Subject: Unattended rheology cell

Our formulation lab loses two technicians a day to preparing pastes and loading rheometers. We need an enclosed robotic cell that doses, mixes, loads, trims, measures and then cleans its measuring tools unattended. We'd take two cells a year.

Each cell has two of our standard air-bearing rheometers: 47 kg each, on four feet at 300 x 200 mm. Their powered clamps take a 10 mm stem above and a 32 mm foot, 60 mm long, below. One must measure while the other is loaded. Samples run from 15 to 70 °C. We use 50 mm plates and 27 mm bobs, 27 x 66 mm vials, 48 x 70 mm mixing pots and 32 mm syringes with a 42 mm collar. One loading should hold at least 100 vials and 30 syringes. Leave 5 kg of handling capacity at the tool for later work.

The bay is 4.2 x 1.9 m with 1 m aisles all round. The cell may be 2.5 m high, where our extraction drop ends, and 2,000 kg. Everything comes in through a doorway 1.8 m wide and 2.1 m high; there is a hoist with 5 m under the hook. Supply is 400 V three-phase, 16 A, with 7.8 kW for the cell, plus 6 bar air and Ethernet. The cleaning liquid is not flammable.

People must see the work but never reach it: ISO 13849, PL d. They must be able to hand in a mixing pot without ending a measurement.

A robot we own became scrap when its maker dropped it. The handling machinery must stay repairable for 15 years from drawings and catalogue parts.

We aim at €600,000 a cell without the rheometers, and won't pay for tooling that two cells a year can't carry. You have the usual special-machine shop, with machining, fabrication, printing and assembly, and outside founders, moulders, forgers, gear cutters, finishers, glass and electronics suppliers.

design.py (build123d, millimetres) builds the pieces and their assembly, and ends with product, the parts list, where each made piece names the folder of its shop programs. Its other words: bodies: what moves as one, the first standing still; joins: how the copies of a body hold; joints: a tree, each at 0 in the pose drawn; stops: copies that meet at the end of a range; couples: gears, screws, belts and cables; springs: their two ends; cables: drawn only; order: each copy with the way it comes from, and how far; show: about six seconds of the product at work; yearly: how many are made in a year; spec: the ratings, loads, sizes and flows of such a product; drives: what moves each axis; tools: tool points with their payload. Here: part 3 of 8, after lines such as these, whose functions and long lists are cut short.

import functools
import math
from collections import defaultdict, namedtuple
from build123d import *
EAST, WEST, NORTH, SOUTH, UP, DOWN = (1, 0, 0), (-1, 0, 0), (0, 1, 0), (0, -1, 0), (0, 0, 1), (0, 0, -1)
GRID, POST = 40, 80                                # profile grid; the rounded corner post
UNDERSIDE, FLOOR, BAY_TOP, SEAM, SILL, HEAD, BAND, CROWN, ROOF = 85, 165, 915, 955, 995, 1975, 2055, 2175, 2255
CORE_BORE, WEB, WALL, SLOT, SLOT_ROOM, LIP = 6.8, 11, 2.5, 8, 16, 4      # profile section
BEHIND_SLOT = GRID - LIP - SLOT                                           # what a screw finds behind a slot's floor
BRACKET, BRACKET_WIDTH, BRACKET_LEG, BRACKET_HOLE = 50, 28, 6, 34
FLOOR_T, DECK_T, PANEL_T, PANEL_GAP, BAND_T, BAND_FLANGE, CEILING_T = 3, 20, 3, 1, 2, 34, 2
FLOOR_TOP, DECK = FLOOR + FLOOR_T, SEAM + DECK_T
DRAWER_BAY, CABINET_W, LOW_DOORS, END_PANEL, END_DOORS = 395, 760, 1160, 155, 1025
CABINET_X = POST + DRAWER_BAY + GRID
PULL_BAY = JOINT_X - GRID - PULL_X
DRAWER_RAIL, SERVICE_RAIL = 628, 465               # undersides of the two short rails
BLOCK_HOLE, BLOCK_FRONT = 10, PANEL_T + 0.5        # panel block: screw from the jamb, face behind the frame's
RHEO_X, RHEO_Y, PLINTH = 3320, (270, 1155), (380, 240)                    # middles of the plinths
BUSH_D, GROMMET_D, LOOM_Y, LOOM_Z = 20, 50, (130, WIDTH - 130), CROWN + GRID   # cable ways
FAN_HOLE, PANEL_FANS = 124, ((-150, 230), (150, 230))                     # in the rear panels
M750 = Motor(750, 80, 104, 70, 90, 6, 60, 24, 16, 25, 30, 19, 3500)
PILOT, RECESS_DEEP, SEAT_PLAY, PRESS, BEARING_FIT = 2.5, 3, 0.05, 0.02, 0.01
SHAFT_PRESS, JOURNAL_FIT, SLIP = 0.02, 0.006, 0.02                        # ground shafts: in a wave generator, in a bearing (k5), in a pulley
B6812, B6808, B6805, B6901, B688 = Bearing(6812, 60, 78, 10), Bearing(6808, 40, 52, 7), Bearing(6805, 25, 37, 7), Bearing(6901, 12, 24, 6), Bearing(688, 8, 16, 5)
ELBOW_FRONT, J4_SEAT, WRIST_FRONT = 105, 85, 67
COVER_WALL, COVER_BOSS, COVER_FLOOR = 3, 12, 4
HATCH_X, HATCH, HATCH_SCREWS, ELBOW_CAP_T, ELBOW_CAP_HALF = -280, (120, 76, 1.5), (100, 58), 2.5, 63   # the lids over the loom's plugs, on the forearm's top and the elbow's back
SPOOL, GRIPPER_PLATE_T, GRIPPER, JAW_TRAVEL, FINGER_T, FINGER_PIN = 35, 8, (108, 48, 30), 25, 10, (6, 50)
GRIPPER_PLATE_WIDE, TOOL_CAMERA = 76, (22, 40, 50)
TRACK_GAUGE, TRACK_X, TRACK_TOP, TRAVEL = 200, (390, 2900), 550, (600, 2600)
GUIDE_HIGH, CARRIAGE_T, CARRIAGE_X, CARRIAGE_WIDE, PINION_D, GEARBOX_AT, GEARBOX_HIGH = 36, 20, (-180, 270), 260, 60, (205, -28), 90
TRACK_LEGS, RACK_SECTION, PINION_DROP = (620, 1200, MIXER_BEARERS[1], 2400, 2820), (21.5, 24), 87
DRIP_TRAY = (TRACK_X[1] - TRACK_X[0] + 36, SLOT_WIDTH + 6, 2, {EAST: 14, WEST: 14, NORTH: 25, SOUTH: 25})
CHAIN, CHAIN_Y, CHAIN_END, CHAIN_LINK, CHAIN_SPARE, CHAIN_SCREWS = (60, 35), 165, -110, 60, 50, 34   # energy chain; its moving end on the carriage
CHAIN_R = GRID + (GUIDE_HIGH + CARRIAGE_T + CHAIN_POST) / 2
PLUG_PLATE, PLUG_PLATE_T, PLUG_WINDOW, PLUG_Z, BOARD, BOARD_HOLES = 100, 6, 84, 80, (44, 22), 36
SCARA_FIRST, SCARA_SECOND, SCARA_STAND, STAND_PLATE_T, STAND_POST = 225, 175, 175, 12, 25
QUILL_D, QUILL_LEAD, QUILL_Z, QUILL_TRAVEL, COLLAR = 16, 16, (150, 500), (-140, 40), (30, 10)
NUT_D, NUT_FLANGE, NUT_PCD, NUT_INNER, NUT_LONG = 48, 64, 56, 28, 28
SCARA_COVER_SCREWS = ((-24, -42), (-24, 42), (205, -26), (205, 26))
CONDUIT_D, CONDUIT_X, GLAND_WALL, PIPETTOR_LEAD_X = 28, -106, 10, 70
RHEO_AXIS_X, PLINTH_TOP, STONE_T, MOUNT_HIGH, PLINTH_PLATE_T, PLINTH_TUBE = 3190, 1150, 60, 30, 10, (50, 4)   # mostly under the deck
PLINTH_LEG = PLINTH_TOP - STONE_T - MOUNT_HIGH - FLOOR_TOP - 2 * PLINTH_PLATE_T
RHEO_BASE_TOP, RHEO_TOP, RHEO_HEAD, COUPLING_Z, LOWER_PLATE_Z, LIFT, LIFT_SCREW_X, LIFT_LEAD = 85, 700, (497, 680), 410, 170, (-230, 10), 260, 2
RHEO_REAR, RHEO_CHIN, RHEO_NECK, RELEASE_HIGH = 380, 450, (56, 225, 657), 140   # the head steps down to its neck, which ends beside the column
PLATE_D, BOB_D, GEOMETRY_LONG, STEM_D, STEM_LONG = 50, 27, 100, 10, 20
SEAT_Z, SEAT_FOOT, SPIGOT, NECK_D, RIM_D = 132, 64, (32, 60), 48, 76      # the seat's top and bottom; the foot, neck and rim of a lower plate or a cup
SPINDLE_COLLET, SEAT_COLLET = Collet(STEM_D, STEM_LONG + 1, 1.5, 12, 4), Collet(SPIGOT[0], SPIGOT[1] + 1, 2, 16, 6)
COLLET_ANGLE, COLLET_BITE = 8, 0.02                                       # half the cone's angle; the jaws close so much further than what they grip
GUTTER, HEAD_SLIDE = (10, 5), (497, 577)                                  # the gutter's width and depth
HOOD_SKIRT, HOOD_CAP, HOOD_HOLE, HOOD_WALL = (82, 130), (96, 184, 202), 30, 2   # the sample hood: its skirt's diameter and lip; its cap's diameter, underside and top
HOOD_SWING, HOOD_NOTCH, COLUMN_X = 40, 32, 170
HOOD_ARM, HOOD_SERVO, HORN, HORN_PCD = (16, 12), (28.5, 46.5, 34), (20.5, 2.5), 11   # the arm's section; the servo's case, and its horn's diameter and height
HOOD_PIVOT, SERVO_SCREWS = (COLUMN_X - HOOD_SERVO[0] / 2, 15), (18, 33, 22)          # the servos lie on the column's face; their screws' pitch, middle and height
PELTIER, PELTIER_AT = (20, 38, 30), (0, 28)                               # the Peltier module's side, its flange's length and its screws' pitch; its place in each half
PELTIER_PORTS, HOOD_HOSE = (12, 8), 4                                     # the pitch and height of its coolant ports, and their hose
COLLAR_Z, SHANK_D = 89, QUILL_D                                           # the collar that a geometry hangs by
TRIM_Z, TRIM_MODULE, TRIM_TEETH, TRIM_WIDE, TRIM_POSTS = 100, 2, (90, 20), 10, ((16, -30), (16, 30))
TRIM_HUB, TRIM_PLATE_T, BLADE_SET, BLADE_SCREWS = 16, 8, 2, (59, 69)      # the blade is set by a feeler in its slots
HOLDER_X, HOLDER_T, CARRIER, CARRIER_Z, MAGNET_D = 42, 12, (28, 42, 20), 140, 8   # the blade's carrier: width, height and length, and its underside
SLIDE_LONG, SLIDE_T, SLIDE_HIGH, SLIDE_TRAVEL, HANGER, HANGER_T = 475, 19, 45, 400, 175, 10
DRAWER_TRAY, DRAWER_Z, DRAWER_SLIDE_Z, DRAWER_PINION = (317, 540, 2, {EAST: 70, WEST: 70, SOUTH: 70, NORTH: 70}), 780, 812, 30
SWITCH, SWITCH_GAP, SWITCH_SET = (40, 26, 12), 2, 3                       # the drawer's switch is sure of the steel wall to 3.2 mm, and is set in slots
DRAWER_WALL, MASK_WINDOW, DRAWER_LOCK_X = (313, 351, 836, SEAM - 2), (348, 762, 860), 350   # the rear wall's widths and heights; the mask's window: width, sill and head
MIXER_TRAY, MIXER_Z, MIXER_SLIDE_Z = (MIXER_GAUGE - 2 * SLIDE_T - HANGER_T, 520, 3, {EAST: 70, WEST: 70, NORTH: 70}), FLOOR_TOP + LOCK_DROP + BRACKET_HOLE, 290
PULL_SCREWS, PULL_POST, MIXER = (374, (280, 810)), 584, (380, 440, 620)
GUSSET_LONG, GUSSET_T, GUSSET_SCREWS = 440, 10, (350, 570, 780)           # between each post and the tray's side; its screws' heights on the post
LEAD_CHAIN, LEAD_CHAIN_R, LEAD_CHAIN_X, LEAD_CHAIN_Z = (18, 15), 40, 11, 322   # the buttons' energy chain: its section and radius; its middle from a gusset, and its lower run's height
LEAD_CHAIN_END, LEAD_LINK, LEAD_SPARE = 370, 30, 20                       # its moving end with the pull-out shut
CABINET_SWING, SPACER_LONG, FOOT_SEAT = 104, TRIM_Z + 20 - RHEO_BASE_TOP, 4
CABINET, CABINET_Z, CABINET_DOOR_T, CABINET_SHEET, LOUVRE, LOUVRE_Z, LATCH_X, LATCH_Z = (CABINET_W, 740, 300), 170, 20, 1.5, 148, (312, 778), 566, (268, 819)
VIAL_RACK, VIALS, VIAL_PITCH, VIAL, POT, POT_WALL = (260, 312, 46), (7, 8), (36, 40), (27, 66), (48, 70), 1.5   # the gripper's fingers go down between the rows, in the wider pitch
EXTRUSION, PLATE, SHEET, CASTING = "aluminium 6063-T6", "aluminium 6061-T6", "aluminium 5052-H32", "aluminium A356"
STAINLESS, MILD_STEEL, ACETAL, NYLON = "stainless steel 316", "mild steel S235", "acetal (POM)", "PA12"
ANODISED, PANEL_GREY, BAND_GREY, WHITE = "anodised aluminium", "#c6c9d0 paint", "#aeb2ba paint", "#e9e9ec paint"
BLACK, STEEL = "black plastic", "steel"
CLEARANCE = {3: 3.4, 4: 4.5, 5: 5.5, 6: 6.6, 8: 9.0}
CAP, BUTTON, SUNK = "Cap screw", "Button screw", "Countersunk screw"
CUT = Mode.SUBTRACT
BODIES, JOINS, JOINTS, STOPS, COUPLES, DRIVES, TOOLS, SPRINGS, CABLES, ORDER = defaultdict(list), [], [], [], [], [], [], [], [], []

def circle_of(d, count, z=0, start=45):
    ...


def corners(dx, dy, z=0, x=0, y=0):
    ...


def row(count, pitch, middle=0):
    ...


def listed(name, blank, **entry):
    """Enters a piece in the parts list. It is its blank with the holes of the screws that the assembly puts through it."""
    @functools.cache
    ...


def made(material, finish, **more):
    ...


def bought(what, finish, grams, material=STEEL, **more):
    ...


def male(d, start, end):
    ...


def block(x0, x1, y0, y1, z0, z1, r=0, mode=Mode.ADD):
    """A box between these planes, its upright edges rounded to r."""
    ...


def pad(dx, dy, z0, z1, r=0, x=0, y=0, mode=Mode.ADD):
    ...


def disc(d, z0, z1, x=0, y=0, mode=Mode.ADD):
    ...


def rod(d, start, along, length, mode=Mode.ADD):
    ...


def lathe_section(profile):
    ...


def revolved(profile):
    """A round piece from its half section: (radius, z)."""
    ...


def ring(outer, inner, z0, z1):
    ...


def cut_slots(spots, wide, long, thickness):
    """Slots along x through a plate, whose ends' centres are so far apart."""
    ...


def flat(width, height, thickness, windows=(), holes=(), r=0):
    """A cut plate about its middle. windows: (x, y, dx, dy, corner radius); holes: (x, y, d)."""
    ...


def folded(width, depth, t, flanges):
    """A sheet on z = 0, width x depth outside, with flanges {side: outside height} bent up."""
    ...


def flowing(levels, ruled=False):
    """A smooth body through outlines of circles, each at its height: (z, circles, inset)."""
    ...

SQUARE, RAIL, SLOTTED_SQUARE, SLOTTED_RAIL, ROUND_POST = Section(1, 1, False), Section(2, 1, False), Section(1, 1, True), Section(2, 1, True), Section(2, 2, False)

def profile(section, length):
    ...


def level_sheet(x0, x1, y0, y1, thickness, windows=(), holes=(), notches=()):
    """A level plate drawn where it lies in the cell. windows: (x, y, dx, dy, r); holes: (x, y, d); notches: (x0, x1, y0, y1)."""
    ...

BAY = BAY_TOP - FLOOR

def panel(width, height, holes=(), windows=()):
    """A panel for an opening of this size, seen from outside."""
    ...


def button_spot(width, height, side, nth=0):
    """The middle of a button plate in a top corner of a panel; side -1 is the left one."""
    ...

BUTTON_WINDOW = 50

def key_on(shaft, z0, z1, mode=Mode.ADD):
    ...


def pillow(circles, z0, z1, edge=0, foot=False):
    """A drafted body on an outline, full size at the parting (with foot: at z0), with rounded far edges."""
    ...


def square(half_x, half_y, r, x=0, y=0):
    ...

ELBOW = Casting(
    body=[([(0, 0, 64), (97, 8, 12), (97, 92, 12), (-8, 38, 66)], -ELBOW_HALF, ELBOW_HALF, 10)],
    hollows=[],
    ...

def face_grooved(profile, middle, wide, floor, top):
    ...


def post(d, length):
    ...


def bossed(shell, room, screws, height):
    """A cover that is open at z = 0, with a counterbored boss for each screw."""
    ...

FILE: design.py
@made(NYLON, WHITE)
def make_elbow_cap():
    """It lies round the elbow's back and over its top, from cheek to cheek, and has a slot for air."""
    circles, z0, z1, edge = ELBOW.body[0]
    outside = pillow([(x, y, r + ELBOW_CAP_T) for x, y, r in circles], z0 - ELBOW_CAP_T, z1 + ELBOW_CAP_T, edge + ELBOW_CAP_T)
    with BuildPart() as part:
        add(outside)
        add(pillow(*ELBOW.body[0]), mode=CUT)
        block(-90, ELBOW_FRONT - 24, 0, 120, -ELBOW_CAP_HALF, ELBOW_CAP_HALF, mode=Mode.INTERSECT)
        block(-52, -8, 80, 120, 34, 38, mode=CUT)
    return part.part


SCARA_SKIRT = ((0, 58, SCARA_SECOND, 49), (34, 58, SCARA_SECOND, 49), (40, 55, SCARA_SECOND, 47))  # z, radius at J2, nose, its radius
SCARA_HOOD = (SCARA_SKIRT[-1], (70, 55, 174, 47), (98, 55, 166, 47), (120, 54, 146, 46), (135, 52, 122, 45), (143, 45, 102, 39))
SCARA_HOOD_HIGH, SCARA_PANEL = SCARA_HOOD[-1][0], (60, 84, 104, 46, 1)    # the sunk panel in each side: its middle, length, height and depth


@made(NYLON, WHITE)
def make_scara_cover():
    """A skirt with a shoulder, and above it a hood that sweeps back from the quill."""
    def skin(rows, ruled):
        return flowing([(z, [(0, 0, back), (nose, 0, r)], 0) for z, back, nose, r in rows], ruled)
    rows = [(z - COVER_WALL * k / 5, back - COVER_WALL, nose - k / 3, r - COVER_WALL) for k, (z, back, nose, r) in enumerate(SCARA_HOOD)]
    skirt = [(z - 1, back - COVER_WALL, nose, r - COVER_WALL) for z, back, nose, r in SCARA_SKIRT[:2]] + rows[:1]
    hood = bossed(skin(SCARA_SKIRT, True) + skin(SCARA_HOOD, False), skin(skirt, True) + skin(rows, False), SCARA_COVER_SCREWS, SCARA_HOOD_HIGH)
    (x, z, long, high, deep), (_, back, nose, r) = SCARA_PANEL, SCARA_HOOD[1]
    with BuildPart() as part:
        add(hood)
        disc(CONDUIT_D + 14, SCARA_HOOD_HIGH - GLAND_WALL, SCARA_HOOD_HIGH)
        disc(34, 80, SCARA_HOOD_HIGH, SCARA_SECOND, 0, CUT)
        disc(CONDUIT_D + 4, 130, SCARA_HOOD_HIGH, mode=CUT)
        disc(BUSH_D, 130, SCARA_HOOD_HIGH, PIPETTOR_LEAD_X, 0, CUT)
        for side in (-1, 1):
            out = Vector(back - r, side * nose).normalized()
            with BuildSketch(Plane(origin=(x, side * (back - (back - r) * x / nose - deep), z), z_dir=out, x_dir=out.cross(Vector(UP)))):
                RectangleRounded(long, high, 8)
            extrude(amount=5, mode=CUT)
    return part.part


@made(NYLON, "#2b2a33 paint")
def make_hose_guide():
    """It rides on the wrist's back and leads the gripper's cable round it to the slip ring."""
    with BuildPart() as part:
        with BuildSketch(Plane.XY.offset(-36)):
            Circle(58)
            Circle(43, mode=CUT)
            Polygon((0, 0), (-5, 90), (-100, 90), (-100, -32), align=None, mode=Mode.INTERSECT)
        extrude(amount=72)
        add(Solid.make_torus(58, 8), mode=CUT)
        rod(10, (-40, 0, 0), WEST, 20, CUT)
    return part.part


# ---------------------------------------------------------------- gripper

GRIPPER_UNIT = "servo parallel gripper, 2 x 25 mm, 140 N, 24 V, with self-locking screw and its lead in its base"
JAW = (18, 16, 7)


@bought(GRIPPER_UNIT, ANODISED, 520, "aluminium")
def make_gripper_body():
    with BuildPart() as part:
        pad(GRIPPER[0], GRIPPER[1], 0, GRIPPER[2], 3)
        for x in row(2, 4 + JAW[0] + JAW_TRAVEL):
            pad(JAW[0] + JAW_TRAVEL, JAW[1] + 0.06, GRIPPER[2] - 4, GRIPPER[2], x=x, mode=CUT)
            pad(JAW[0] + JAW_TRAVEL, JAW[1] + 6.06, GRIPPER[2] - 10.03, GRIPPER[2] - 3.97, x=x, mode=CUT)
    return part.part


@bought(GRIPPER_UNIT, STEEL, 35)
def make_gripper_jaw():
    with BuildPart() as part:
        pad(JAW[0], JAW[1], -10, JAW[2])
        pad(JAW[0], JAW[1] + 6, -10, -4)
    return part.part


@made(PLATE, ANODISED)
def make_gripper_plate():
    return flat(GRIPPER[0], GRIPPER_PLATE_WIDE, GRIPPER_PLATE_T, holes=[(0, 0, 12), (GRIPPER[0] / 2 - 12, 0, 9)], r=8)


@bought("vision sensor 24 V 3 W, with ring light", "#4b4e55 paint", 90, "aluminium")
def make_tool_camera():
    """On the gripper's end; it looks along the fingers, and sees which places of a rack are filled."""
    deep, wide, high = TOOL_CAMERA
    with BuildPart() as part:
        block(0, deep, -wide / 2, wide / 2, 0, high, 2)
        disc(16, high - 2, high, deep / 2, 0, CUT)
    return part.part


FINGER_PINS, SLEEVE_D = ((-4.5, -8), (-4.5, 8)), 8


@made(PLATE, ANODISED)
def make_finger():
    """A pair of fingers takes 13 to 57 mm between its four pins: a stem, a vial, a syringe, a pot or a cup's neck."""
    return flat(21, 30, FINGER_T, r=2)


def make_finger_pin():
    return revolved(post(*FINGER_PIN))


listed("Finger pin", make_finger_pin, bought="ISO2338 6x50")


@bought("rubber sleeve 8 x 40 for a 6 mm pin", "black rubber", 1, "rubber FKM")
def make_finger_sleeve():
    return ring(SLEEVE_D, FINGER_PIN[0] - 0.3, FINGER_T, FINGER_PIN[1])


# ---------------------------------------------------------------- plugs and boards of the robots

PLUG_AT, BOARD_AT, BATTERY_AT, PLUG_SCREWS, PLUG_FLANGE, PLUG_HIGH = 10, -20, -26, (83, 32), 6, 29
ROBOT_PLUG = "keyed modular connector, size 10B: 20 contacts of 16 A 500 V, 17 of 10 A, and earth; side-entry hood with lever and cord grip"


@made(PLATE, "#55575c paint")
def make_plug_plate():
    """Its window is the cut-out for a size 10B connector."""
    return flat(PLUG_PLATE, PLUG_PLATE, PLUG_PLATE_T, [(0, PLUG_AT, 65, 35, 3)], [(0, BATTERY_AT, 8)], 6)


@bought(ROBOT_PLUG, "#8d8f99 paint", 210, "aluminium")
def make_robot_socket():
    with BuildPart() as part:
        pad(93, 43, 0, PLUG_FLANGE, 3)
        pad(73, 43, 0, PLUG_HIGH, 5)
        pad(60, 30, -14, 0, 3)
        pad(60, 30, 10, PLUG_HIGH, 3, mode=CUT)
        block(-2, 2, 12, 15, 10, PLUG_HIGH)
    return part.part


@bought(ROBOT_PLUG, "#8d8f99 paint", 260, "aluminium")
def make_robot_plug():
    """Its lead leaves along -x."""
    with BuildPart() as part:
        pad(73, 43, PLUG_HIGH, PLUG_HIGH + 45, 5)
        pad(59.9, 29.9, 10, PLUG_HIGH, 3)
        block(-2.1, 2.1, 11.9, 15, 10, PLUG_HIGH, mode=CUT)
        rod(34, (-30, 0, PLUG_HIGH + 24), WEST, 30)
    return part.part


@bought("lithium battery ER14505, 3.6 V 2.4 Ah, in a screw-on case with lead and plug", BLACK, 30, "ABS")
def make_backup_battery():
    """It keeps the encoders' turn counts for 19 months without power, and is changed from outside."""
    with BuildPart() as part:
        pad(72, 8, 0, 2, 2)
        pad(56, 18, 0, 18, 3)
    return part.part


@bought("hexagon spacer M3 x 12, male and female", "brass", 3, "brass", threads=[male(3, (0, 0, 0), (0, 0, -3))])
def make_board_spacer():
    with BuildPart() as part:
        with BuildSketch():
            RegularPolygon(2.75, 6, major_radius=False)
        extrude(amount=12)
        disc(3, -3, 0)
    return part.part


@made("FR4", "green")
def make_encoder_board():
    return flat(*BOARD, 1.6)


# ---------------------------------------------------------------- quill of the SCARA

SPLINE = "ball screw spline 16 x 16 with two rotary nuts"


@bought(SPLINE, STEEL, 360)
def make_quill():
    return ring(QUILL_D, 10, *QUILL_Z)


@bought(SPLINE, STEEL, 170)
def make_nut_housing():
    return revolved([(NUT_INNER / 2 + 0.03, 6), (NUT_FLANGE / 2, 6), (NUT_FLANGE / 2, 0), (NUT_D / 2 - 0.02, 0), (NUT_D / 2 - 0.02, -NUT_LONG), (NUT_INNER / 2 + 0.03, -NUT_LONG),
                     (NUT_INNER / 2 + 0.03, -16.03), (18.03, -16.03), (18.03, -5.97), (NUT_INNER / 2 + 0.03, -5.97)])


def rotary_nut(top):
    with BuildPart() as part:
        add(ring(NUT_INNER, QUILL_D + 0.05, -NUT_LONG, top))
        add(ring(36, NUT_INNER - 1, -16, -6))
        key_on(NUT_INNER, top - 10, top)
    return part.part


@bought(SPLINE, "blackened steel", 110)
def make_spline_nut():
    return rotary_nut(22)


@bought(SPLINE, "blackened steel", 120)
def make_ball_nut():
    return rotary_nut(30)


@bought("clamp collar 16 x 30 x 10", "blackened steel", 35)
def make_quill_collar():
    """Two stop each quill; each measuring geometry hangs in its rack by one."""
    return ring(COLLAR[0], QUILL_D, 0, COLLAR[1])


@bought("air-displacement pipettor 1 mL, 24 V, with air-driven tip ejector and clamp socket 16", "#8d8f99 plastic", 480, "aluminium")
def make_pipettor():
    with BuildPart() as part:
        revolve(lathe_section([(0, -170), (1, -170), (4, -120), (7, -118), (7, -108), (36, -108), (36, -102), (30, -100), (30, -30), (27, -26), (13, -26), (13, 16), (QUILL_D / 2, 16), (QUILL_D / 2, 0), (0, 0)]), Axis.Z)
        for x, y, _ in circle_of(44, 3, start=0):  # its plug and its two air fittings
            disc(10, -26, -10, x, y)
            disc(6, -10, 0, x, y)
    return part.part


@bought("valve terminal with three 3/2 solenoid valves, 24 V 3 W, push-in fittings for 6 and 8 mm tube", "#6f7680 paint", 420, "aluminium")
def make_valve_terminal():
    """Its supply enters at +y and its lead at -y; the outlets look along -x."""
    with BuildPart() as part:
        pad(56, 108, 0, 6, 3)
        pad(56, 76, 6, 26, 2)
        rod(14, (-16, 38, 18), NORTH, 4)
        for y in row(3, 23):
            pad(44, 20, 26, 52, 2, -6, y)
            pad(20, 18, 30, 62, 3, 24, y)
            disc(7, 52, 56, -14, y)
            rod(12, (-28, y, 16), WEST, 14)
    return part.part


def valve_terminal(mount, carrier, wall=None):
    """Screwed to a carrier's face. Gives the ends of its supply, its lead and its outlets."""
    length, slot = (30, [(None, LIP + SLOT)]) if wall == BEHIND_SLOT else (16, [])
    mount.screws(CAP, 5, length, [(0, y, 6) for y in row(2, 94)], DOWN, [(mount.put("Valve terminal", way=UP, travel=20), 6), *slot], carrier, wall)
    return mount.pin((-16, 42, 18), NORTH), mount.pin((-16, -38, 18), SOUTH), [mount.pin((-42, y, 16), WEST) for y in row(3, 23)]


@bought("snap-in swivel gland for conduit 28", BLACK, 40, "PA6")
def make_conduit_gland():
    catch = -GLAND_WALL - 0.3
    with BuildPart() as part:
        revolve(lathe_section([(14.4, catch - 4), (15.5, catch - 4), (16.6, catch), (15.9, catch), (15.9, 0), (20, 0), (20, 12), (18, 14), (18, 36), (14.2, 36), (14.2, 4), (13, 4), (13, 0), (14.4, 0)]), Axis.Z)
        for x in row(2, 24):
            pad(12, 40, catch - 4, -1, x=x, mode=CUT)
    return part.part


# ---------------------------------------------------------------- track

TRACK_LONG = TRACK_X[1] - TRACK_X[0]
GUIDE, RACK, GEARBOX = "profile rail guide 25 with ball blocks", "rack and pinion set, module 2, 30 teeth", "planetary gearbox 90, 10:1"


@made(EXTRUSION, ANODISED)
def make_track_beam():
    return profile(RAIL, TRACK_LONG)


@made(EXTRUSION, ANODISED)
def make_track_leg():
    return profile(SQUARE, TRACK_TOP - 2 * GRID - DRIP_TRAY[2] - FLOOR_TOP)


@made(SHEET, ANODISED)
def make_drip_tray():
    """It catches what falls into the well, and is the energy chain's floor. Its corners are closed with sealant."""
    return folded(*DRIP_TRAY)


ENERGY_CHAIN = "energy chain 60 x 35, least bend radius 150, 1650 long, with end links and cable clamps"


@bought(ENERGY_CHAIN, BLACK, 90, "PA6-GF30")
def make_chain_end():
    """The chain leaves along +x; the leads are clamped in the comb behind the screws."""
    wide, high = CHAIN
    with BuildPart() as part:
        block(-CHAIN_LINK, 0, -wide / 2, wide / 2, 0, high)
        block(10 - CHAIN_LINK, 0, 7 - wide / 2, wide / 2 - 7, 5, high, mode=CUT)
        for y, d in ((-6, 20), (13, 9)):
            rod(d, (0, y, high / 2 + 2), WEST, CHAIN_LINK, CUT)
    return part.part


def chain_bend(wide, high, radius, side, bar):
    """The links of the bend are drawn in one, and the straight runs as two strands"""
    with BuildPart() as part:
        with BuildSketch():
            with Locations((radius, 0)):
                Rectangle(high, wide)
                Rectangle(high - 2 * bar, wide - 2 * side, mode=CUT)
        revolve(axis=Axis.Y)
        split(bisect_by=Plane.YZ, keep=Keep.TOP)
    return part.part


@bought(ENERGY_CHAIN, BLACK, 1650, "PA6-GF30")
def make_chain_bend():
    return chain_bend(*CHAIN, CHAIN_R, 7, 4.5)


def guide_rail(width, high, length, play=0.0):
    """Along x from 0, standing on z = 0, with a raceway groove in each side."""
    w, z = width / 2 + play, 0.7 * high
    half = [(w, -play), (w, z - 3), (w - 3, z), (w, z + 3), (w, high + play)]
    return Solid.extrude(Face(Wire.make_polygon([(0, y, h) for y, h in half + [(-y, h) for y, h in half[::-1]]])), (length, 0, 0))


def guide_block(width, high, length, across, top):
    with BuildPart() as part:
        pad(length, across, 0.25 * high, top, 2)
        add(Pos(-length, 0, 0) * guide_rail(width, high, 2 * length, 0.03), mode=CUT)
    return part.part


@bought(GUIDE, STEEL, 7800)
def make_track_rail():
    return guide_rail(23, 22, TRACK_LONG - 20)


@bought(GUIDE, "#3c6e47 paint", 510)
def make_track_block():
    return guide_block(23, 22, 84, 48, GUIDE_HIGH)


@bought(RACK, "blackened steel", 6300)
def make_track_rack():
    with BuildPart() as part:
        block(0, TRAVEL[1] - TRAVEL[0] + 200, 0, RACK_SECTION[0], -RACK_SECTION[1] / 2, RACK_SECTION[1] / 2)
    return part.part


@bought(RACK, "blackened steel", 420)
def make_track_pinion():
    with BuildPart() as part:
        add(ring(PINION_D, 22, 0, 22))
        key_on(22, 0, 22, CUT)
    return part.part


@bought(GEARBOX, ANODISED, 2300, "aluminium")
def make_track_gearbox():
    with BuildPart() as part:
        pad(92, 92, 0, 10, 6)
        disc(80, 0, GEARBOX_HIGH)
        pad(74, 74, GEARBOX_HIGH - 20, GEARBOX_HIGH, 6)
        disc(59.9, -12, 0)
        disc(22.05, -12, 20, mode=CUT)
        disc(60.06, 19.97, 56.06, mode=CUT)
        disc(40.06, 56, GEARBOX_HIGH, mode=CUT)
        disc(M750.pilot, GEARBOX_HIGH - 3, GEARBOX_HIGH, mode=CUT)
    return part.part


@bought(GEARBOX, STEEL, 800)
def make_planet_carrier():
    with BuildPart() as part:
        disc(22, -PINION_DROP, 20)
        disc(60, 20, 56)
        key_on(22, 2 - PINION_DROP, 20 - PINION_DROP)
    return part.part


@bought(GEARBOX, STEEL, 200)
def make_sun_coupling():
    with BuildPart() as part:
        add(ring(40, M750.shaft, 56.05, GEARBOX_HIGH - 3.05))
        key_on(M750.shaft, 56, GEARBOX_HIGH, CUT)
    return part.part


@made(PLATE, ANODISED)
def make_carriage():
    """A wing at its rear carries the energy chain's moving end."""
    (x0, x1), half, wing = CARRIAGE_X, CARRIAGE_WIDE / 2, CHAIN_Y + CHAIN[0] / 2
    with BuildPart() as part:
        with BuildSketch() as sketch:
            Polygon((x0, -half), (x1, -half), (x1, half), (CHAIN_END, half), (CHAIN_END, wing), (x0, wing), align=None)
            fillet(sketch.vertices(), 6)
        extrude(amount=CARRIAGE_T)
        disc(60.2, 0, CARRIAGE_T, *GEARBOX_AT, CUT)
        disc(120, 0, CARRIAGE_T, mode=CUT)
    return part.part


@made(PLATE, ANODISED)
def make_track_end():
    return flat(TRACK_GAUGE + GRID, 150, 10, r=6)


# ---------------------------------------------------------------- plinths and rheometers: z from the stone's top, x from the measuring axis

@made(MILD_STEEL, "#5b5e66 paint")
def make_plinth_leg():
    side, wall = PLINTH_TUBE
    with BuildPart() as part:
        with BuildSketch():
            RectangleRounded(side, side, 2 * wall)
            RectangleRounded(side - 2 * wall, side - 2 * wall, wall, mode=CUT)
        extrude(amount=PLINTH_LEG)
    return part.part


PLINTH_LEGS = (PLINTH[0] - 130, PLINTH[1] - 80)
PLINTH_MOUNTS = (320, 188)  # under the rheometer's feet
RHEO_FEET = corners(300, 200, x=RHEO_X - RHEO_AXIS_X)


@made(MILD_STEEL, "#5b5e66 paint")
def make_plinth_plate():
    """Foot and top alike; the holes vent the legs for welding."""
    return flat(*PLINTH, PLINTH_PLATE_T, holes=[(x, y, 12) for x, y, _ in corners(*PLINTH_LEGS)], r=6)


@bought("rubber isolating mount 50 x 30, M8 stud and M8 insert", "black rubber", 110, "rubber NR", threads=[male(8, (0, 0, 0), (0, 0, -10))])
def make_isolator():
    """Four carry each stone, and one is the buffer at each end of the track."""
    return revolved([(0, -10), (4, -10), (4, 0), (25, 0), (22, MOUNT_HIGH / 2), (25, MOUNT_HIGH), (0, MOUNT_HIGH)])


@bought("granite plate 420 x 280 x 60, drilled", "#2f3033 paint", 19000, "granite")
def make_stone():
    with BuildPart() as part:
        pad(PLINTH[0] + 40, PLINTH[1] + 40, 0, STONE_T, 4)
        for x, y, _ in RHEO_FEET:
            disc(44.4, STONE_T - FOOT_SEAT, STONE_T, x + RHEO_AXIS_X - RHEO_X, y, CUT)
    return part.part


RHEOMETER = "rotational rheometer, 230 V, with air bearing, EC motor, braked ball screw lift, Peltier seat with Pt100, a spring-closed and air-opened collet clamp each in spindle and seat, and a supply of its own for the drives"
NAVY = "#252c4d paint"


RHEO_FOOTPRINT = [(-40, -80, 70), (RHEO_REAR - 44, -106, 44), (RHEO_REAR - 44, 106, 44), (-40, 80, 70)]


@bought(RHEOMETER, NAVY, 20200, "aluminium")
def make_rheometer_base():
    """Tucked in underneath, and swept up to its flat top. The lift's motor stands on it, inside the column."""
    with BuildPart() as part:
        add(flowing([(z, RHEO_FOOTPRINT, inset) for z, inset in ((14, 14), (28, 3), (45, 0), (64, 4), (78, 14), (RHEO_BASE_TOP, 26))]))
        for x, y, _ in RHEO_FEET:
            disc(44, -FOOT_SEAT, 16, x, y)
        disc(B6812.bore, SEAT_FOOT, RHEO_BASE_TOP, mode=CUT)
        pad(57, 57, RHEO_BASE_TOP, 170, 6, LIFT_SCREW_X)
        disc(16.05, 100, 170, LIFT_SCREW_X, 0, CUT)
    return part.part


@bought(RHEOMETER, "#666875 paint", 12000, "aluminium")
def make_rheometer_column():
    with BuildPart() as part:
        rows = ((RHEO_BASE_TOP, 352, 118), (150, 352, 102), (245, 350, 88), (RHEO_TOP - 30, 338, 88), (RHEO_TOP - 8, 332, 84), (RHEO_TOP, 322, 76))  # z, back, half width
        add(flowing([(z, [(COLUMN_X + 12, 12 - half, 12), (back - 36, 36 - half, 36), (back - 36, half - 36, 36), (COLUMN_X + 12, half - 12, 12)], 0) for z, back, half in rows], True))
        block(190, 312, -78, 78, RHEO_BASE_TOP, RHEO_TOP - 20, mode=CUT)
        block(COLUMN_X, COLUMN_X + 8, -56, 56, 256, RHEO_TOP - 30, mode=CUT)  # the field between its two pillars
        for y in (-88, 88):
            for z in row(6, 14, 330):  # vents
                block(240, 296, y - 3, y + 3, z, z + 5, mode=CUT)
        block(160, 200, -40.05, 40.05, HEAD_SLIDE[0] + LIFT[0], HEAD_SLIDE[1] + LIFT[1], mode=CUT)
        for y in (-55, 55):
            disc(20, RHEO_BASE_TOP, RHEO_TOP - 10, 225, y)
        disc(16.05, RHEO_TOP - 22, RHEO_TOP - 8, LIFT_SCREW_X, 0, CUT)
    return part.part


@bought(RHEOMETER, STEEL, 900)
def make_lift_screw():
    with BuildPart() as part:
        disc(16, 100.05, RHEO_TOP - 8.05, LIFT_SCREW_X)
    return part.part


HEAD_PLAN = [(-76, -76, 16), (20, -42, 60), (RHEO_NECK[1] - 14, -82, 14), (RHEO_NECK[1] - 14, 82, 14), (20, 42, 60), (-76, 76, 16)]


@bought(RHEOMETER, NAVY, 6200, "aluminium")
def make_rheometer_head():
    """Its sides bulge round the motor, and its two cheeks lie beside the column."""
    (low, high), (step, _, neck) = RHEO_HEAD, RHEO_NECK
    with BuildPart() as part:
        add(flowing([(z, HEAD_PLAN, inset) for z, inset in ((low, 2), (low + 20, 0), (high - 26, 0), (high - 8, 4), (high, 11))], True))
        with BuildSketch(Plane.XZ) as sketch:
            Polygon((step, high + 1), (step + 26, neck), (300, neck), (300, high + 1), align=None)
        extrude(amount=110, both=True, mode=CUT)
        block(COLUMN_X - 4, 300, -89, 89, low, high, mode=CUT)
        block(160, 200, -40, 40, *HEAD_SLIDE)
        block(195, 290, -74, 74, *HEAD_SLIDE)
        for d, x, y in ((20.05, 225, -55), (20.05, 225, 55), (16.05, LIFT_SCREW_X, 0)):
            disc(d, 440, 610, x, y, CUT)
        disc(100, low, high - 14, mode=CUT)
        disc(44.4, low, high, mode=CUT)
    return part.part


@bought(RHEOMETER, "#b07c32 paint", 400, "ABS")
def make_rheometer_bezel():
    low, high = RHEO_HEAD
    with BuildPart() as part:
        with BuildSketch(Plane.YZ.offset(-112)) as sketch:
            with BuildLine():
                Polyline((-86, low + 26), (-90, high - 6))
                ThreePointArc((-90, high - 6), (0, high + 1), (90, high - 6))
                Line((90, high - 6), (86, low + 26))
                ThreePointArc((86, low + 26), (0, low - 4), (-86, low + 26))
            make_face()
            fillet(sketch.vertices(), 12)
        extrude(amount=20)
        fillet(part.faces().sort_by(Axis.X)[0].edges(), 7)
        block(-112, -108, -73, 73, high - 104, high - 24, mode=CUT)
        with BuildSketch(Plane.YZ.offset(-112)):
            with Locations((0, low + 26)):
                SlotOverall(56, 18)
        extrude(amount=1.5, mode=CUT)
    return part.part


@bought(RHEOMETER, "#cfdaf2 plastic", 200, "glass")
def make_rheometer_display():
    with BuildPart() as part:
        block(-110, -108, -73, 73, RHEO_HEAD[1] - 104, RHEO_HEAD[1] - 24)
    return part.part


@bought(RHEOMETER, "stainless steel", 5400)
def make_measuring_motor():
    """It stands on its air bearing: two journals and a thrust gap, which also senses the normal force. Its foot is the head's underside;
    the cylinder on top stands out of the head, and its piston opens the spindle's collet."""
    cylinder = [(22, 10), (17, 12), (17, 36), (25, 40), (25, 70), (19, 74), (19, 118), (11, 122), (11, 132), (6, 132), (6, RELEASE_HIGH), (0, RELEASE_HIGH)]
    bore = [(0, 650), (32, 650), (32, 630), (20.5, 630), (20.5, 560), (8.02, 560), (8.02, 520.02), (31, 520.02), (31, 509.98), (8.02, 509.98), (8.02, 470), (10, 470), (10, RHEO_CHIN), (0, RHEO_CHIN)]
    with BuildPart() as part:
        add(flowing([(z, square(long / 2, half, 30, front + long / 2), 0) for z, front, long, half in ((RHEO_CHIN, -62, 160, 62), (RHEO_CHIN + 18, -76, 196, 78), (RHEO_HEAD[0], -86, 236, 88))]))
        revolve(lathe_section([(0, RHEO_HEAD[0]), (50, RHEO_HEAD[0]), (50, 660), (22, 660), *((r, RHEO_HEAD[1] + z) for r, z in cylinder)]), Axis.Z)
        revolve(lathe_section(bore), Axis.Z, mode=CUT)
    return part.part


def collet_outline(c):
    """A sleeve with a cone at its mouth, z = 0; it is also the socket that the collet is drawn into."""
    r, end = c.d / 2 + c.wall, -c.long - c.wall
    return [(0, end), (r, end), (r, -c.cone), (r + c.cone * math.tan(math.radians(COLLET_ANGLE)), 0), (0, 0)]


def collet(c, back=0):
    """Disc springs draw it into its cone with 500 N, and its jaws then press with 1900 N in all. With the spindle at rest an air piston pushes it out,
    so that the arm puts a part in and takes it out without force. Springs, draw rod and piston are left out"""
    jaws, free = (c.d - SLIP) / 2 - COLLET_BITE, c.d / 2 + 0.01
    with BuildPart() as part:
        revolve(lathe_section(collet_outline(c)), Axis.Z)
        revolve(lathe_section([(0, -c.long), (free, -c.long), (free, -c.cone), (jaws, -c.cone), (jaws, -1.5), (jaws + 0.7, 0), (0, 0)]), Axis.Z, mode=CUT)
        with BuildSketch():
            with PolarLocations(c.d / 2 + c.wall, c.jaws):
                Rectangle(4 * c.wall + 2, 1)
        extrude(amount=2 - c.long, mode=CUT)
        if back:
            split(bisect_by=Plane.XY.offset(-back), keep=Keep.BOTTOM)
    return part.part


@bought(RHEOMETER, "stainless steel", 12)
def make_spindle_collet():
    """It holds a stem without play against 0.9 N m and 190 N; the motor gives 0.23 N m and the sample 50 N."""
    return collet(SPINDLE_COLLET)


@bought(RHEOMETER, "brass", 130, "bronze")
def make_seat_collet():
    """It holds a foot without play against 3 N m, pulls its shoulder onto the seat, and leads the seat's heat into it all round."""
    return collet(SEAT_COLLET, 0.5)


@bought(RHEOMETER, "stainless steel", 440)
def make_rheometer_spindle():
    """Nose, thrust disc, magnets and code disc."""
    z = COUPLING_Z
    with BuildPart() as part:
        revolve(lathe_section([(0, z), (14, z), (14, z + 30), (8, z + 34), (8, 510), (30, 510), (30, 520), (8, 520), (8, 570), (20, 570), (20, 625), (8, 625), (8, 640), (30, 640), (30, 642), (0, 642)]), Axis.Z)
        revolve(lathe_section([(r, z - deep) for r, deep in collet_outline(SPINDLE_COLLET)]), Axis.Z, mode=CUT)
    return part.part

@bought(RHEOMETER, "stainless steel", 1400, "aluminium")
def make_peltier_seat():
    """A jacket round the foot of a lower plate or a cup: all of a cup's sample lies below its top, beside its Pt100."""
    seat = B6812.bore / 2
    with BuildPart() as part:
        revolve(lathe_section([(0, SEAT_FOOT), (seat, SEAT_FOOT), (seat, RHEO_BASE_TOP), (56, RHEO_BASE_TOP), (56, TRIM_Z - 4), (seat + 2, TRIM_Z - 4), (seat + 2, TRIM_Z), (seat, TRIM_Z),
                               (seat, TRIM_Z + B6812.width + 1), (seat - 0.5, TRIM_Z + B6812.width + 2), (seat - 0.5, SEAT_Z), (0, SEAT_Z)]), Axis.Z)
        revolve(lathe_section([(r, SEAT_Z + deep) for r, deep in collet_outline(SEAT_COLLET)]), Axis.Z, mode=CUT)
    return part.part


def hood_half(side):
    """Shut, the two halves close round all that is above the seat, and their modules keep the air there at the seat's temperature, 10 to 80 degrees. The notch passes the trim blade."""
    (skirt, lip), (cap, under, top), (x, y) = HOOD_SKIRT, HOOD_CAP, (HOOD_PIVOT[0], side * HOOD_PIVOT[1])
    inside = skirt / 2 - HOOD_WALL
    with BuildPart() as part:
        revolve(lathe_section([(inside, lip), (skirt / 2, lip), (skirt / 2, under), (cap / 2, under), (cap / 2, top - 1), (cap / 2 - 1, top), (HOOD_HOLE / 2, top), (HOOD_HOLE / 2, under), (inside, under)]), Axis.Z)
        split(bisect_by=Plane(origin=(0, side * 0.25, 0), z_dir=(0, side, 0)), keep=Keep.TOP)
        block(-cap, 0, -HOOD_NOTCH / 2, HOOD_NOTCH / 2, lip, under, mode=CUT)
        block(inside - 4, x, y - HOOD_ARM[0] / 2, y + HOOD_ARM[0] / 2, top - HOOD_ARM[1], top)
        disc(HORN[0] + 3, top - HOOD_ARM[1], top, x, y)
        pad(PELTIER[0] + 0.6, PELTIER[0] + 0.6, under, top, 0, PELTIER_AT[0], side * PELTIER_AT[1], CUT)
    return part.part


@made(NYLON, "#8d8f99 paint")
def make_sample_hood_left():
    return hood_half(1)


@made(NYLON, "#8d8f99 paint")
def make_sample_hood_right():
    return hood_half(-1)


@bought("liquid-to-air Peltier module 20 x 20, 24 V 20 W, with fan, two push-in ports for 4 mm hose, Pt100 and thermal fuse", "black paint", 40, "aluminium")
def make_peltier_module():
    """Its flange is on z = 0, under the coolant block; the fins reach through the hood's cap."""
    (side, flange, _), deep = PELTIER, HOOD_CAP[2] - HOOD_CAP[1]
    with BuildPart() as part:
        pad(side, side, -deep, 12)
        pad(flange, side, 0, 3, 2)
        for x in row(4, 4):
            pad(2, side, -deep, -6, x=x, mode=CUT)
        with Locations(*[Plane.YZ.offset(side / 2) * Pos(y, PELTIER_PORTS[1]) for y in row(2, PELTIER_PORTS[0])]):
            Hole(HOOD_HOSE / 2, side / 2)
    return part.part


HOOD_SERVO_UNIT = "bus servo 28.5 x 46.5 x 34 with two through holes and absolute encoder, 24 V 0.7 A, 3.3 N m at stall"


@bought(HOOD_SERVO_UNIT, BLACK, 74, "aluminium")
def make_hood_servo():
    """Its axis is z, and its horn points down from z = 0."""
    wide, long, high = HOOD_SERVO
    with BuildPart() as part:
        block(-wide / 2, wide / 2, -11.25, long - 11.25, 0, high, 3)
        revolve(lathe_section([(0, 0), (9.03, 0), (9.03, 5.97), (10.03, 5.97), (10.03, 10.03), (0, 10.03)]), Axis.Z, mode=CUT)
    return part.part


@bought(HOOD_SERVO_UNIT, ANODISED, 8, "aluminium")
def make_hood_servo_horn():
    d, high = HORN
    return revolved([(0, -high), (d / 2, -high), (d / 2, -0.2), (9, -0.2), (9, 6), (10, 6), (10, 10), (0, 10)])


def geometry(d, high):
    """A measuring plate or bob, with the shank that the arm grips and the stem that the collet takes."""
    top, r = GEOMETRY_LONG + STEM_LONG, (STEM_D - SLIP) / 2
    return [(0, 0), (d / 2, 0), (d / 2, high), (SHANK_D / 2, high + 3), (SHANK_D / 2, GEOMETRY_LONG), (r, GEOMETRY_LONG), (r, top - 1), (r - 1, top), (0, top)]


MEASURING_PLATE, MEASURING_BOB = geometry(PLATE_D, 4), geometry(BOB_D, 40)


@made(STAINLESS, "stainless steel")
def make_measuring_plate():
    return revolved(MEASURING_PLATE)


@made(STAINLESS, "stainless steel")
def make_measuring_bob():
    return revolved(MEASURING_BOB)


def collared(mount, name, way, travel):
    """A geometry gets its collar on the bench. Gives both."""
    bench = mount.aside()
    tool, collar = bench.put(name), bench.put("Quill collar", Pos(0, 0, COLLAR_Z), UP, 35)
    JOINS.append([collar, tool, "clamp"])
    mount.bring(bench, tool.lower(), way, travel)
    return tool, collar


# A lower plate and a cup have the same foot, below z = 0. The arm carries them by the neck to be dosed and to the rheometer's seat; for washing it takes them by the foot, under the regrip fork.
FOOT = [(0, -SPIGOT[1]), ((SPIGOT[0] - SLIP) / 2 - 1, -SPIGOT[1]), ((SPIGOT[0] - SLIP) / 2, 2 - SPIGOT[1]), ((SPIGOT[0] - SLIP) / 2, 0), (NECK_D / 2, 0)]
LAND_Z = LOWER_PLATE_Z - SEAT_Z
RIM_Z = (LAND_Z - 10, LAND_Z - 2)
LOWER_PLATE = [*FOOT, (NECK_D / 2, RIM_Z[0]), (RIM_D / 2, RIM_Z[0]), (RIM_D / 2, RIM_Z[1]), (PLATE_D / 2, RIM_Z[1]), (PLATE_D / 2, LAND_Z), (0, LAND_Z)]
PLATE_GUTTER = ((PLATE_D + GUTTER[0]) / 2, GUTTER[0], RIM_Z[1] - GUTTER[1], RIM_Z[1])


@made(PLATE, ANODISED)
def make_lower_plate():
    """What the blade trims off falls into its gutter, and leaves with it."""
    return face_grooved(LOWER_PLATE, *PLATE_GUTTER)


# ---------------------------------------------------------------- trim tool: a blade on a geared ring round the lower plate
# A magnet holds the blade's carrier on two pins. After the trim the arm draws it 10 mm back from the sample; after the test it takes it off to be washed.

BACKLASH = 0.12


def spur_gear(teeth, width):
    """Involute teeth at 20 degrees, one of them on +x."""
    pitch = TRIM_MODULE * teeth / 2
    base, tip, root = pitch * math.cos(math.radians(20)), pitch + TRIM_MODULE, pitch - 1.25 * TRIM_MODULE
    involute = lambda r: math.tan(a := math.acos(min(base / r, 1))) - a
    half = lambda r: (math.pi * TRIM_MODULE - BACKLASH) / (4 * pitch) + involute(pitch) - involute(r)
    at = lambda r, k, side: (r * math.cos(a := 2 * math.pi * k / teeth + side * half(r)), r * math.sin(a), 0)
    low, edges = max(base, root), []
    for k in range(teeth):
        edges += [Edge.make_three_point_arc(*(at(r, k, side) for r in (low, pitch, tip))) for side in (-1, 1)]
        edges += [Edge.make_line(at(tip, k, -1), at(tip, k, 1)), Edge.make_line(at(root, k, 1), at(root, k + 1, -1))]
        edges += [Edge.make_line(at(root, k, side), at(low, k, side)) for side in (-1, 1) if low > root]
    return Solid.extrude(Face(Wire.combine(edges)[0]), (0, 0, width))


def gear_tip(teeth):
    return TRIM_MODULE * (teeth / 2 + 1)


RING_BLANK = [((B6812.outer - BEARING_FIT) / 2, 0), (gear_tip(TRIM_TEETH[0]), 0), (gear_tip(TRIM_TEETH[0]), TRIM_WIDE), (56, TRIM_WIDE), (56, TRIM_HUB), (36, TRIM_HUB), (36, B6812.width), ((B6812.outer - BEARING_FIT) / 2, B6812.width)]
PINION_BLANK = [(2.5, 0), (gear_tip(TRIM_TEETH[1]), 0), (gear_tip(TRIM_TEETH[1]), TRIM_WIDE), (12.5, TRIM_WIDE), (12.5, 19), (2.5, 19)]


def gear_from(blank, teeth):
    shape, toothed = revolved(blank), spur_gear(teeth, 30)
    with BuildPart() as part:
        add(shape)
        add(Pos(0, 0, -1) * toothed, mode=Mode.INTERSECT)
    return part.part


@made(PLATE, ANODISED)
def make_trim_ring():
    return gear_from(RING_BLANK, TRIM_TEETH[0])


@made("brass C360", "brass")
def make_trim_pinion():
    return gear_from(PINION_BLANK, TRIM_TEETH[1])


HOLDER_HIGH = LOWER_PLATE_Z - 2 - TRIM_Z - TRIM_HUB


@made(PLATE, ANODISED)
def make_blade_holder():
    return flat(CARRIER[0], HOLDER_HIGH, HOLDER_T, r=1)


@made("stainless steel 430", "stainless steel")
def make_blade_carrier():
    return flat(*CARRIER, r=1)


def make_magnet():
    return revolved([(0, 0), (MAGNET_D / 2 - 0.2, 0), (MAGNET_D / 2, 0.2), (MAGNET_D / 2, HOLDER_T - 0.2), (MAGNET_D / 2 - 0.2, HOLDER_T), (0, HOLDER_T)])


listed("Magnet", make_magnet, bought="MAGNET 8x12")
BLADE, BLADE_BEVEL, BLADE_EDGE, BLADE_GAP = (53, 12, 1), 25, 0.2, 0.2  # long, high and thick; its bevel's angle and land; from the plates' rims
BLADE_Y, BLADE_Z = CARRIER[0] / 2 + BLADE[2], LOWER_PLATE_Z - 1 + BLADE[1] / 2
BLADE_X = math.sqrt((PLATE_D / 2 + BLADE_GAP) ** 2 - (BLADE_Y - BLADE_EDGE) ** 2)


@made(STAINLESS, "stainless steel")
def make_trim_blade():
    """It stands on the carrier's leading side, with its upright edge, x = 0, across the gap between the plates. Its flat face leads with 36 degrees of rake,
    and ploughs what bulges out away from the plates, into the gutter; the bevel trails."""
    long, high, t = BLADE
    with BuildPart() as part:
        with BuildSketch():
            Rectangle(long, high, align=(Align.MIN, Align.CENTER))
        extrude(amount=t)
        cut_slots([(x - BLADE_X, 0) for x in BLADE_SCREWS], CLEARANCE[3], BLADE_SET, t)
        split(bisect_by=Plane(origin=(0, 0, BLADE_EDGE), z_dir=Vector(UP).rotate(Axis.Y, -BLADE_BEVEL)), keep=Keep.BOTTOM)
    return part.part


STEPPER = "closed-loop stepper motor NEMA 17 with battery-free multi-turn absolute encoder, 24 V 2 A, 0.5 N m"


@bought(STEPPER, "black paint", 380)
def make_stepper():
    with BuildPart() as part:
        pad(42, 42, -60, 0, 5)
        disc(21.95, 0, 2)
        disc(5.05, -40, 2, mode=CUT)
        disc(24.1, -35.05, -9.95, mode=CUT)
    return part.part


@bought(STEPPER, STEEL, 70)
def make_stepper_rotor():
    with BuildPart() as part:
        revolve(lathe_section([(0, -39), (2.49, -39), (2.49, -35), (12, -35), (12, -10), (2.49, -10), (2.49, 24), (0, 24)]), Axis.Z)
        block(2, 3, -3, 3, 9, 24, mode=CUT)
    return part.part


@made(PLATE, ANODISED)
def make_trim_motor_plate():
    return flat(46, 74, TRIM_PLATE_T, holes=[(0, 0, 22.4)], r=4)


SPACER = post(12, SPACER_LONG)

@made(PLATE, ANODISED)
def make_spacer():
    return revolved(SPACER)


# ---------------------------------------------------------------- drawer and pull-out

SLIDE, GEAR_MOTOR = "telescopic ball bearing slide 475, 400 travel, 100 kg, with hold-in detent", "DC gear motor 24 V 60 W, planetary 30:1, 3 N m at 120 rpm, with encoder"
SMALL_RACK = "rack and pinion set, module 1, 30 teeth"
WALL_T, SLIDE_STOP = 5, 60  # the slide's middle member and its balls are left out


@bought(SLIDE, "zinc steel", 1100)
def make_slide_channel():
    """Along y from its open end; its back is on x = 0."""
    with BuildPart() as part:
        block(0, 15, 0, SLIDE_LONG + 4, -SLIDE_HIGH / 2, SLIDE_HIGH / 2)
        block(6, 16, 0, SLIDE_LONG, -12.1, 12.1, mode=CUT)
        block(6, 12.1, SLIDE_LONG - SLIDE_STOP - SLIDE_TRAVEL, SLIDE_LONG, -19.1, 19.1, mode=CUT)
    return part.part


@bought(SLIDE, "zinc steel", 900)
def make_slide_runner():
    with BuildPart() as part:
        block(6.1, SLIDE_T, 0, SLIDE_LONG, -12, 12)
        block(6.1, 12, SLIDE_LONG - SLIDE_STOP, SLIDE_LONG, -19, 19)
    return part.part


@made(PLATE, ANODISED)
def make_side_plate():
    """It hangs under the deck for the drawer, and stands on the floor for the pull-out."""
    return flat(SLIDE_LONG, HANGER, HANGER_T, r=2)


@made(SHEET, ANODISED)
def make_drawer_tray():
    return folded(*DRAWER_TRAY)


@made(MILD_STEEL, "zinc steel")
def make_drawer_wall():
    """With the drawer out, it stands before the hatch and shuts the way to the arm. It is of steel, on which the inductive switch has its rated range."""
    narrow, wide, step, top = DRAWER_WALL
    half = [(narrow / 2, DRAWER_Z), (narrow / 2, step), (wide / 2, step), (wide / 2, top)]
    with BuildPart() as part:
        with BuildSketch() as sketch:
            Polygon(*half, *((-x, z) for x, z in half[::-1]), align=None)
            fillet(sketch.vertices(), 2)
        extrude(amount=WALL_T)
    return part.part


@made(SHEET, PANEL_GREY)
def make_drawer_mask():
    """It closes the bay behind the drawer's front, but for the tray and its pots."""
    wide, sill, head = MASK_WINDOW
    window = (POST + DRAWER_BAY / 2, (sill + head) / 2, wide, head - sill, 3)
    return level_sheet(POST + 1, CABINET_X - 2, DRAWER_RAIL + 2, BAY_TOP - 1, PANEL_T, [window], notches=[(0, POST + BRACKET + 3, 0, DRAWER_RAIL + GRID - 4)])


@bought("inductive safety switch, 24 V, two channels, 4 mm range", "#d2bf1e plastic", 60, "PBT")
def make_safety_switch():
    wide, deep, high = SWITCH
    with BuildPart() as part:
        pad(wide, deep, -high, 0, 2)
        with BuildSketch():
            with Locations(*[(x, 0) for x in row(2, 22)]):
                SlotCenterToCenter(SWITCH_SET, CLEARANCE[4], rotation=90)
        extrude(amount=-high, mode=CUT)
    return part.part


@made(SHEET, ANODISED)
def make_mixer_tray():
    return folded(*MIXER_TRAY)


@made(EXTRUSION, ANODISED)
def make_mixer_post():
    return profile(SQUARE, PULL_POST)


@made(PLATE, ANODISED)
def make_mixer_gusset():
    """It takes a pull on the handle from the post straight to the slide's screws. x along the tray, y up."""
    front, low, rim, top = BLOCK_FRONT + 1.5, MIXER_Z + 12, MIXER_Z + MIXER_TRAY[3][EAST], MIXER_Z + PULL_POST - 3
    with BuildPart() as part:
        with BuildSketch() as sketch:
            Polygon((front, low), (front + GUSSET_LONG, low), (front + GUSSET_LONG, rim), (front + GRID, top), (front, top), align=None)
            fillet(sketch.vertices(), 4)
            with BuildSketch(mode=CUT) as window:
                Polygon((60, 330), (300, 330), (300, 430), (60, 735), align=None)
                fillet(window.vertices(), 12)
        extrude(amount=GUSSET_T)
    return part.part


SMALL_CHAIN = "energy chain 18 x 15, bend radius 40, 370 long, with metal end links and cable clamps"


@bought(SMALL_CHAIN, "zinc steel", 30, "zinc")
def make_lead_chain_end():
    """Its side, x = 0, is screwed to a plate, and the chain leaves along +y."""
    wide, high = LEAD_CHAIN
    with BuildPart() as part:
        block(0, LEAD_CHAIN_X + wide / 2, -LEAD_LINK, 0, -high / 2, high / 2)
        block(LEAD_CHAIN_X - 6, LEAD_CHAIN_X + 6, -LEAD_LINK, 0, -2.5, 2.5, mode=CUT)
    return part.part


@bought(SMALL_CHAIN, BLACK, 60, "PA6-GF30")
def make_lead_chain_bend():
    return chain_bend(*LEAD_CHAIN, LEAD_CHAIN_R, 3, 3)


@made(SHEET, PANEL_GREY)
def make_drawer_front():
    return panel(DRAWER_BAY, BAY_TOP - DRAWER_RAIL - GRID)


@made(SHEET, PANEL_GREY)
def make_mixer_front():
    return panel(PULL_BAY, BAY, [(*button_spot(PULL_BAY, BAY, side), BUTTON_WINDOW) for side in (-1, 1)])


@bought(GEAR_MOTOR, "#3a3c42 paint", 900, "zinc")
def make_gear_motor():
    """Face on z = 0, output along +z."""
    with BuildPart() as part:
        pad(52, 52, -44, 0, 6)
        disc(40, -110, -44)
        disc(23.9, 0, 2)
        disc(8.05, -36, 2, mode=CUT)
        disc(36.1, -30.05, -15.95, mode=CUT)
    return part.part


FLAT_FROM = 26  # the shaft is round where the washer's seal runs


@bought(GEAR_MOTOR, STEEL, 120)
def make_gear_motor_shaft():
    with BuildPart() as part:
        revolve(lathe_section([(0, -35), (4, -35), (4, -30), (18, -30), (18, -16), (4, -16), (4, 36), (0, 36)]), Axis.Z)
        block(3, 5, -5, 5, FLAT_FROM, 36, mode=CUT)
    return part.part


def d_bore(z0, z1):
    """The hole for a gear motor's flatted shaft."""
    add(Solid.make_cylinder(4, z1 - z0, Plane(origin=(0, 0, z0))).cut(Solid.make_box(2, 10, z1 - z0, Plane(origin=(3, -5, z0)))), mode=CUT)


@bought(SMALL_RACK, "blackened steel", 50)
def make_drawer_pinion():
    with BuildPart() as part:
        disc(DRAWER_PINION, FLAT_FROM, FLAT_FROM + 12)
        d_bore(FLAT_FROM, FLAT_FROM + 12)
    return part.part


@bought(SMALL_RACK, "blackened steel", 520)
def make_drawer_rack():
    with BuildPart() as part:
        block(0, 12, 0, 470, -14, 0)
    return part.part


@made(PLATE, ANODISED)
def make_drawer_motor_plate():
    return flat(DRAWER_TRAY[0] + 2 * SLIDE_T + 2 * HANGER_T, 70, 6, holes=[(0, 0, 24.2)], r=4)


@made(ACETAL, "white plastic")
def make_drawer_nest():
    """Two rows of pockets, where the arm reaches past the first syringe rack."""
    return flat(280, 330, 12, holes=[(x, y, POT[0] + 1) for x in row(3, 90) for y in (0, 100)], r=8)


@bought("dual asymmetric centrifugal mixer, 230 V 500 W, with interlocked shutter", "#dcdde0 paint", 38000)
def make_mixer():
    with BuildPart() as part:
        pad(*MIXER[:2], 0, MIXER[2], 30)
        disc(170, MIXER[2] - 120, MIXER[2], 80, 115, CUT)
        disc(80, MIXER[2] - 120, MIXER[2] - 20, 80, 115)
        disc(POT[0] + 0.6, MIXER[2] - 60, MIXER[2], 80, 115, CUT)
    return part.part


# ---------------------------------------------------------------- electrical cabinet: x from its middle, y from the frame's face, z from its underside

CABINET_PIN, CABINET_EARTH, DOOR_EARTH = (CABINET_W / 2 - 6, -8), (70, 200), (280, 200)
CABINET_DOOR = "stainless steel enclosure door 760 x 740 with two quarter-turn latches"


@bought("stainless steel enclosure 760 x 740 x 300, with brush cable entry", "stainless steel", 19000, "stainless steel 304")
def make_cabinet():
    (w, h, d), t, (px, py) = CABINET, CABINET_SHEET, CABINET_PIN
    with BuildPart() as part:
        block(-w / 2, w / 2, 0, d, 0, h)
        block(t - w / 2, w / 2 - t, t, d - t, t, h - t, mode=CUT)
        block(24 - w / 2, w / 2 - 24, -1, t, 24, h - 24, mode=CUT)
        for x, z, _ in corners(640, 620, y=h / 2):
            rod(16, (x, d - 16, z), NORTH, 15)
        for z in (0, h - 3):
            block(px - 5, px + 5, py - 5, 0, z, z + 3)
        disc(5 - PRESS, 0, h, px, py, CUT)
        rod(12, (w / 2 - t - 14, *CABINET_EARTH), EAST, 14)
        block(-120, 120, d - 2, d, 30, 84, mode=CUT)
    return part.part


@bought(CABINET_DOOR, "stainless steel", 8500, "stainless steel 304")
def make_cabinet_door():
    (w, h, _), t, (px, py), back = CABINET, CABINET_SHEET, CABINET_PIN, -2
    face = back - CABINET_DOOR_T
    with BuildPart() as part:
        block(-w / 2, px + 6, face, back, 3.1, h - 3.1, 6)
        block(3 - w / 2, px - 8, face + t, back + 1, 3.1 + t, h - 3.1 - t, mode=CUT)
        for z in (0, h - 34):
            disc(5.1, z, z + 34, px, py, CUT)
        for z in LOUVRE_Z:
            for half, end, mode in ((LOUVRE / 2, face + PANEL_T, Mode.ADD), (FAN_HOLE / 2, back, CUT)):
                block(-half, half, face, end, z - CABINET_Z - half, z - CABINET_Z + half, mode=mode)
        rod(12, (DOOR_EARTH[0], face + t, DOOR_EARTH[1]), NORTH, 15)
        for z in LATCH_Z:
            rod(20, (LATCH_X - CABINET_X - w / 2, face, z - CABINET_Z), NORTH, t, CUT)
        for z0, z1 in ((3.1, 12), (h - 12, h - 3.1)):
            block(-w / 2, 20 - w / 2, face + 1, 0, z0, z1)
    return part.part


def make_dowel_pin():
    return revolved(post(5, 30))


listed("Dowel pin", make_dowel_pin, bought="ISO2338 5x30")


@bought("filter fan 148 x 148, 24 V 7 W, 100 m3/h, snap-in", "#ecebe6 plastic", 420, "ABS")
def make_filter_fan():
    """z out of the door."""
    with BuildPart() as part:
        pad(LOUVRE, LOUVRE, 0, 13, 5)
        pad(FAN_HOLE - 0.6, FAN_HOLE - 0.6, -18, 0, 1)
        for y in row(10, 12.5, -4):
            pad(LOUVRE - 16, 6, 3, 13, y=y, mode=CUT)
            pad(LOUVRE, 6, 8, 13, y=y, mode=CUT)
        pad(20, FAN_HOLE + 1.6, -7, -PANEL_T - 0.1)
        disc(112, -18, 4, mode=CUT)
        pad(22, 26, 6, 15, 3, y=LOUVRE / 2 - 17)  # the grille's catch
    return part.part


@bought(CABINET_DOOR, "#c9cacc plastic", 45, "zinc")
def make_latch():
    with BuildPart() as part:
        pad(30, 50, 0, 7, 5)
        disc(20, -22, 0)
        disc(16, 3, 7, mode=CUT)
        disc(8.05, -22, 3, mode=CUT)
        block(-6.5, 1, -1, 6.5, -12.05, -7.95, mode=CUT)
    return part.part


@bought(CABINET_DOOR, "zinc steel", 25)
def make_latch_cam():
    """Its tongue laps the cabinet's flange by 8 mm from behind; a quarter turn of the square key frees it."""
    grip = -2 - CABINET_DOOR_T - CABINET_SHEET - 0.05
    with BuildPart() as part:
        disc(8, grip, 3)
        pad(5.5, 5.5, 3, 7)
        block(-6, 0, -1, 1, -12, -8)
        block(-35, 8, -8, 8, grip - 3, grip, 4)
    return part.part


@made("galvanised steel DX51D", "zinc steel")
def make_backplate():
    return flat(700, 660, 3, [(0, -310, 250, 70, 6)], r=4)


@bought("top-hat rail 35 x 7.5, 640 long", "zinc steel", 200)
def make_din_rail():
    with BuildPart() as part:
        pad(640, 27, 0, 7.5)
        pad(640, 35, 6.5, 7.5)
        pad(640, 25, 1, 7.5, mode=CUT)
    return part.part


def rail_device(width, high, deep):
    """It clips behind the edges of a 35 mm top-hat rail."""
    with BuildPart() as part:
        pad(width, high, 4, deep, 1)
        pad(width, 35, 6.5, 7.5, mode=CUT)
        pad(width, 33.8, 4, 6.5, mode=CUT)
        for y in (-high / 2, high / 2):
            pad(width, high / 2.5, deep - 12, deep, y=y, mode=CUT)
    return part.part


@bought("push-in rubber bush 20", "black rubber", 2, "rubber EPDM")
def make_cable_bush():
    r = BUSH_D / 2
    return revolved([(7.4, -6), (r - 0.5, -6), (r + 0.4, -4.5), (r + 0.4, 0), (r + 2, 0), (r + 2, 1), (7.4, 1)])


@bought("push-in rubber grommet 50", "black rubber", 20, "rubber EPDM")
def make_deck_grommet():
    r = GROMMET_D / 2
    return revolved([(r - 3, -DECK_T - 2), (r - 1, -DECK_T - 2), (r + 0.4, -DECK_T), (r + 0.4, 0), (r + 4, 0), (r + 4, 2), (r - 3, 2)])


@bought("crimp ring terminal M5, 6 mm2, serrated", "tin", 3, "copper")
def make_earth_lug():
    with BuildPart() as part:
        disc(10, 0, 1)
        block(0, 20, -2.5, 2.5, 0, 1)
        block(9, 20, -2.5, 2.5, 0, 5)
    return part.part
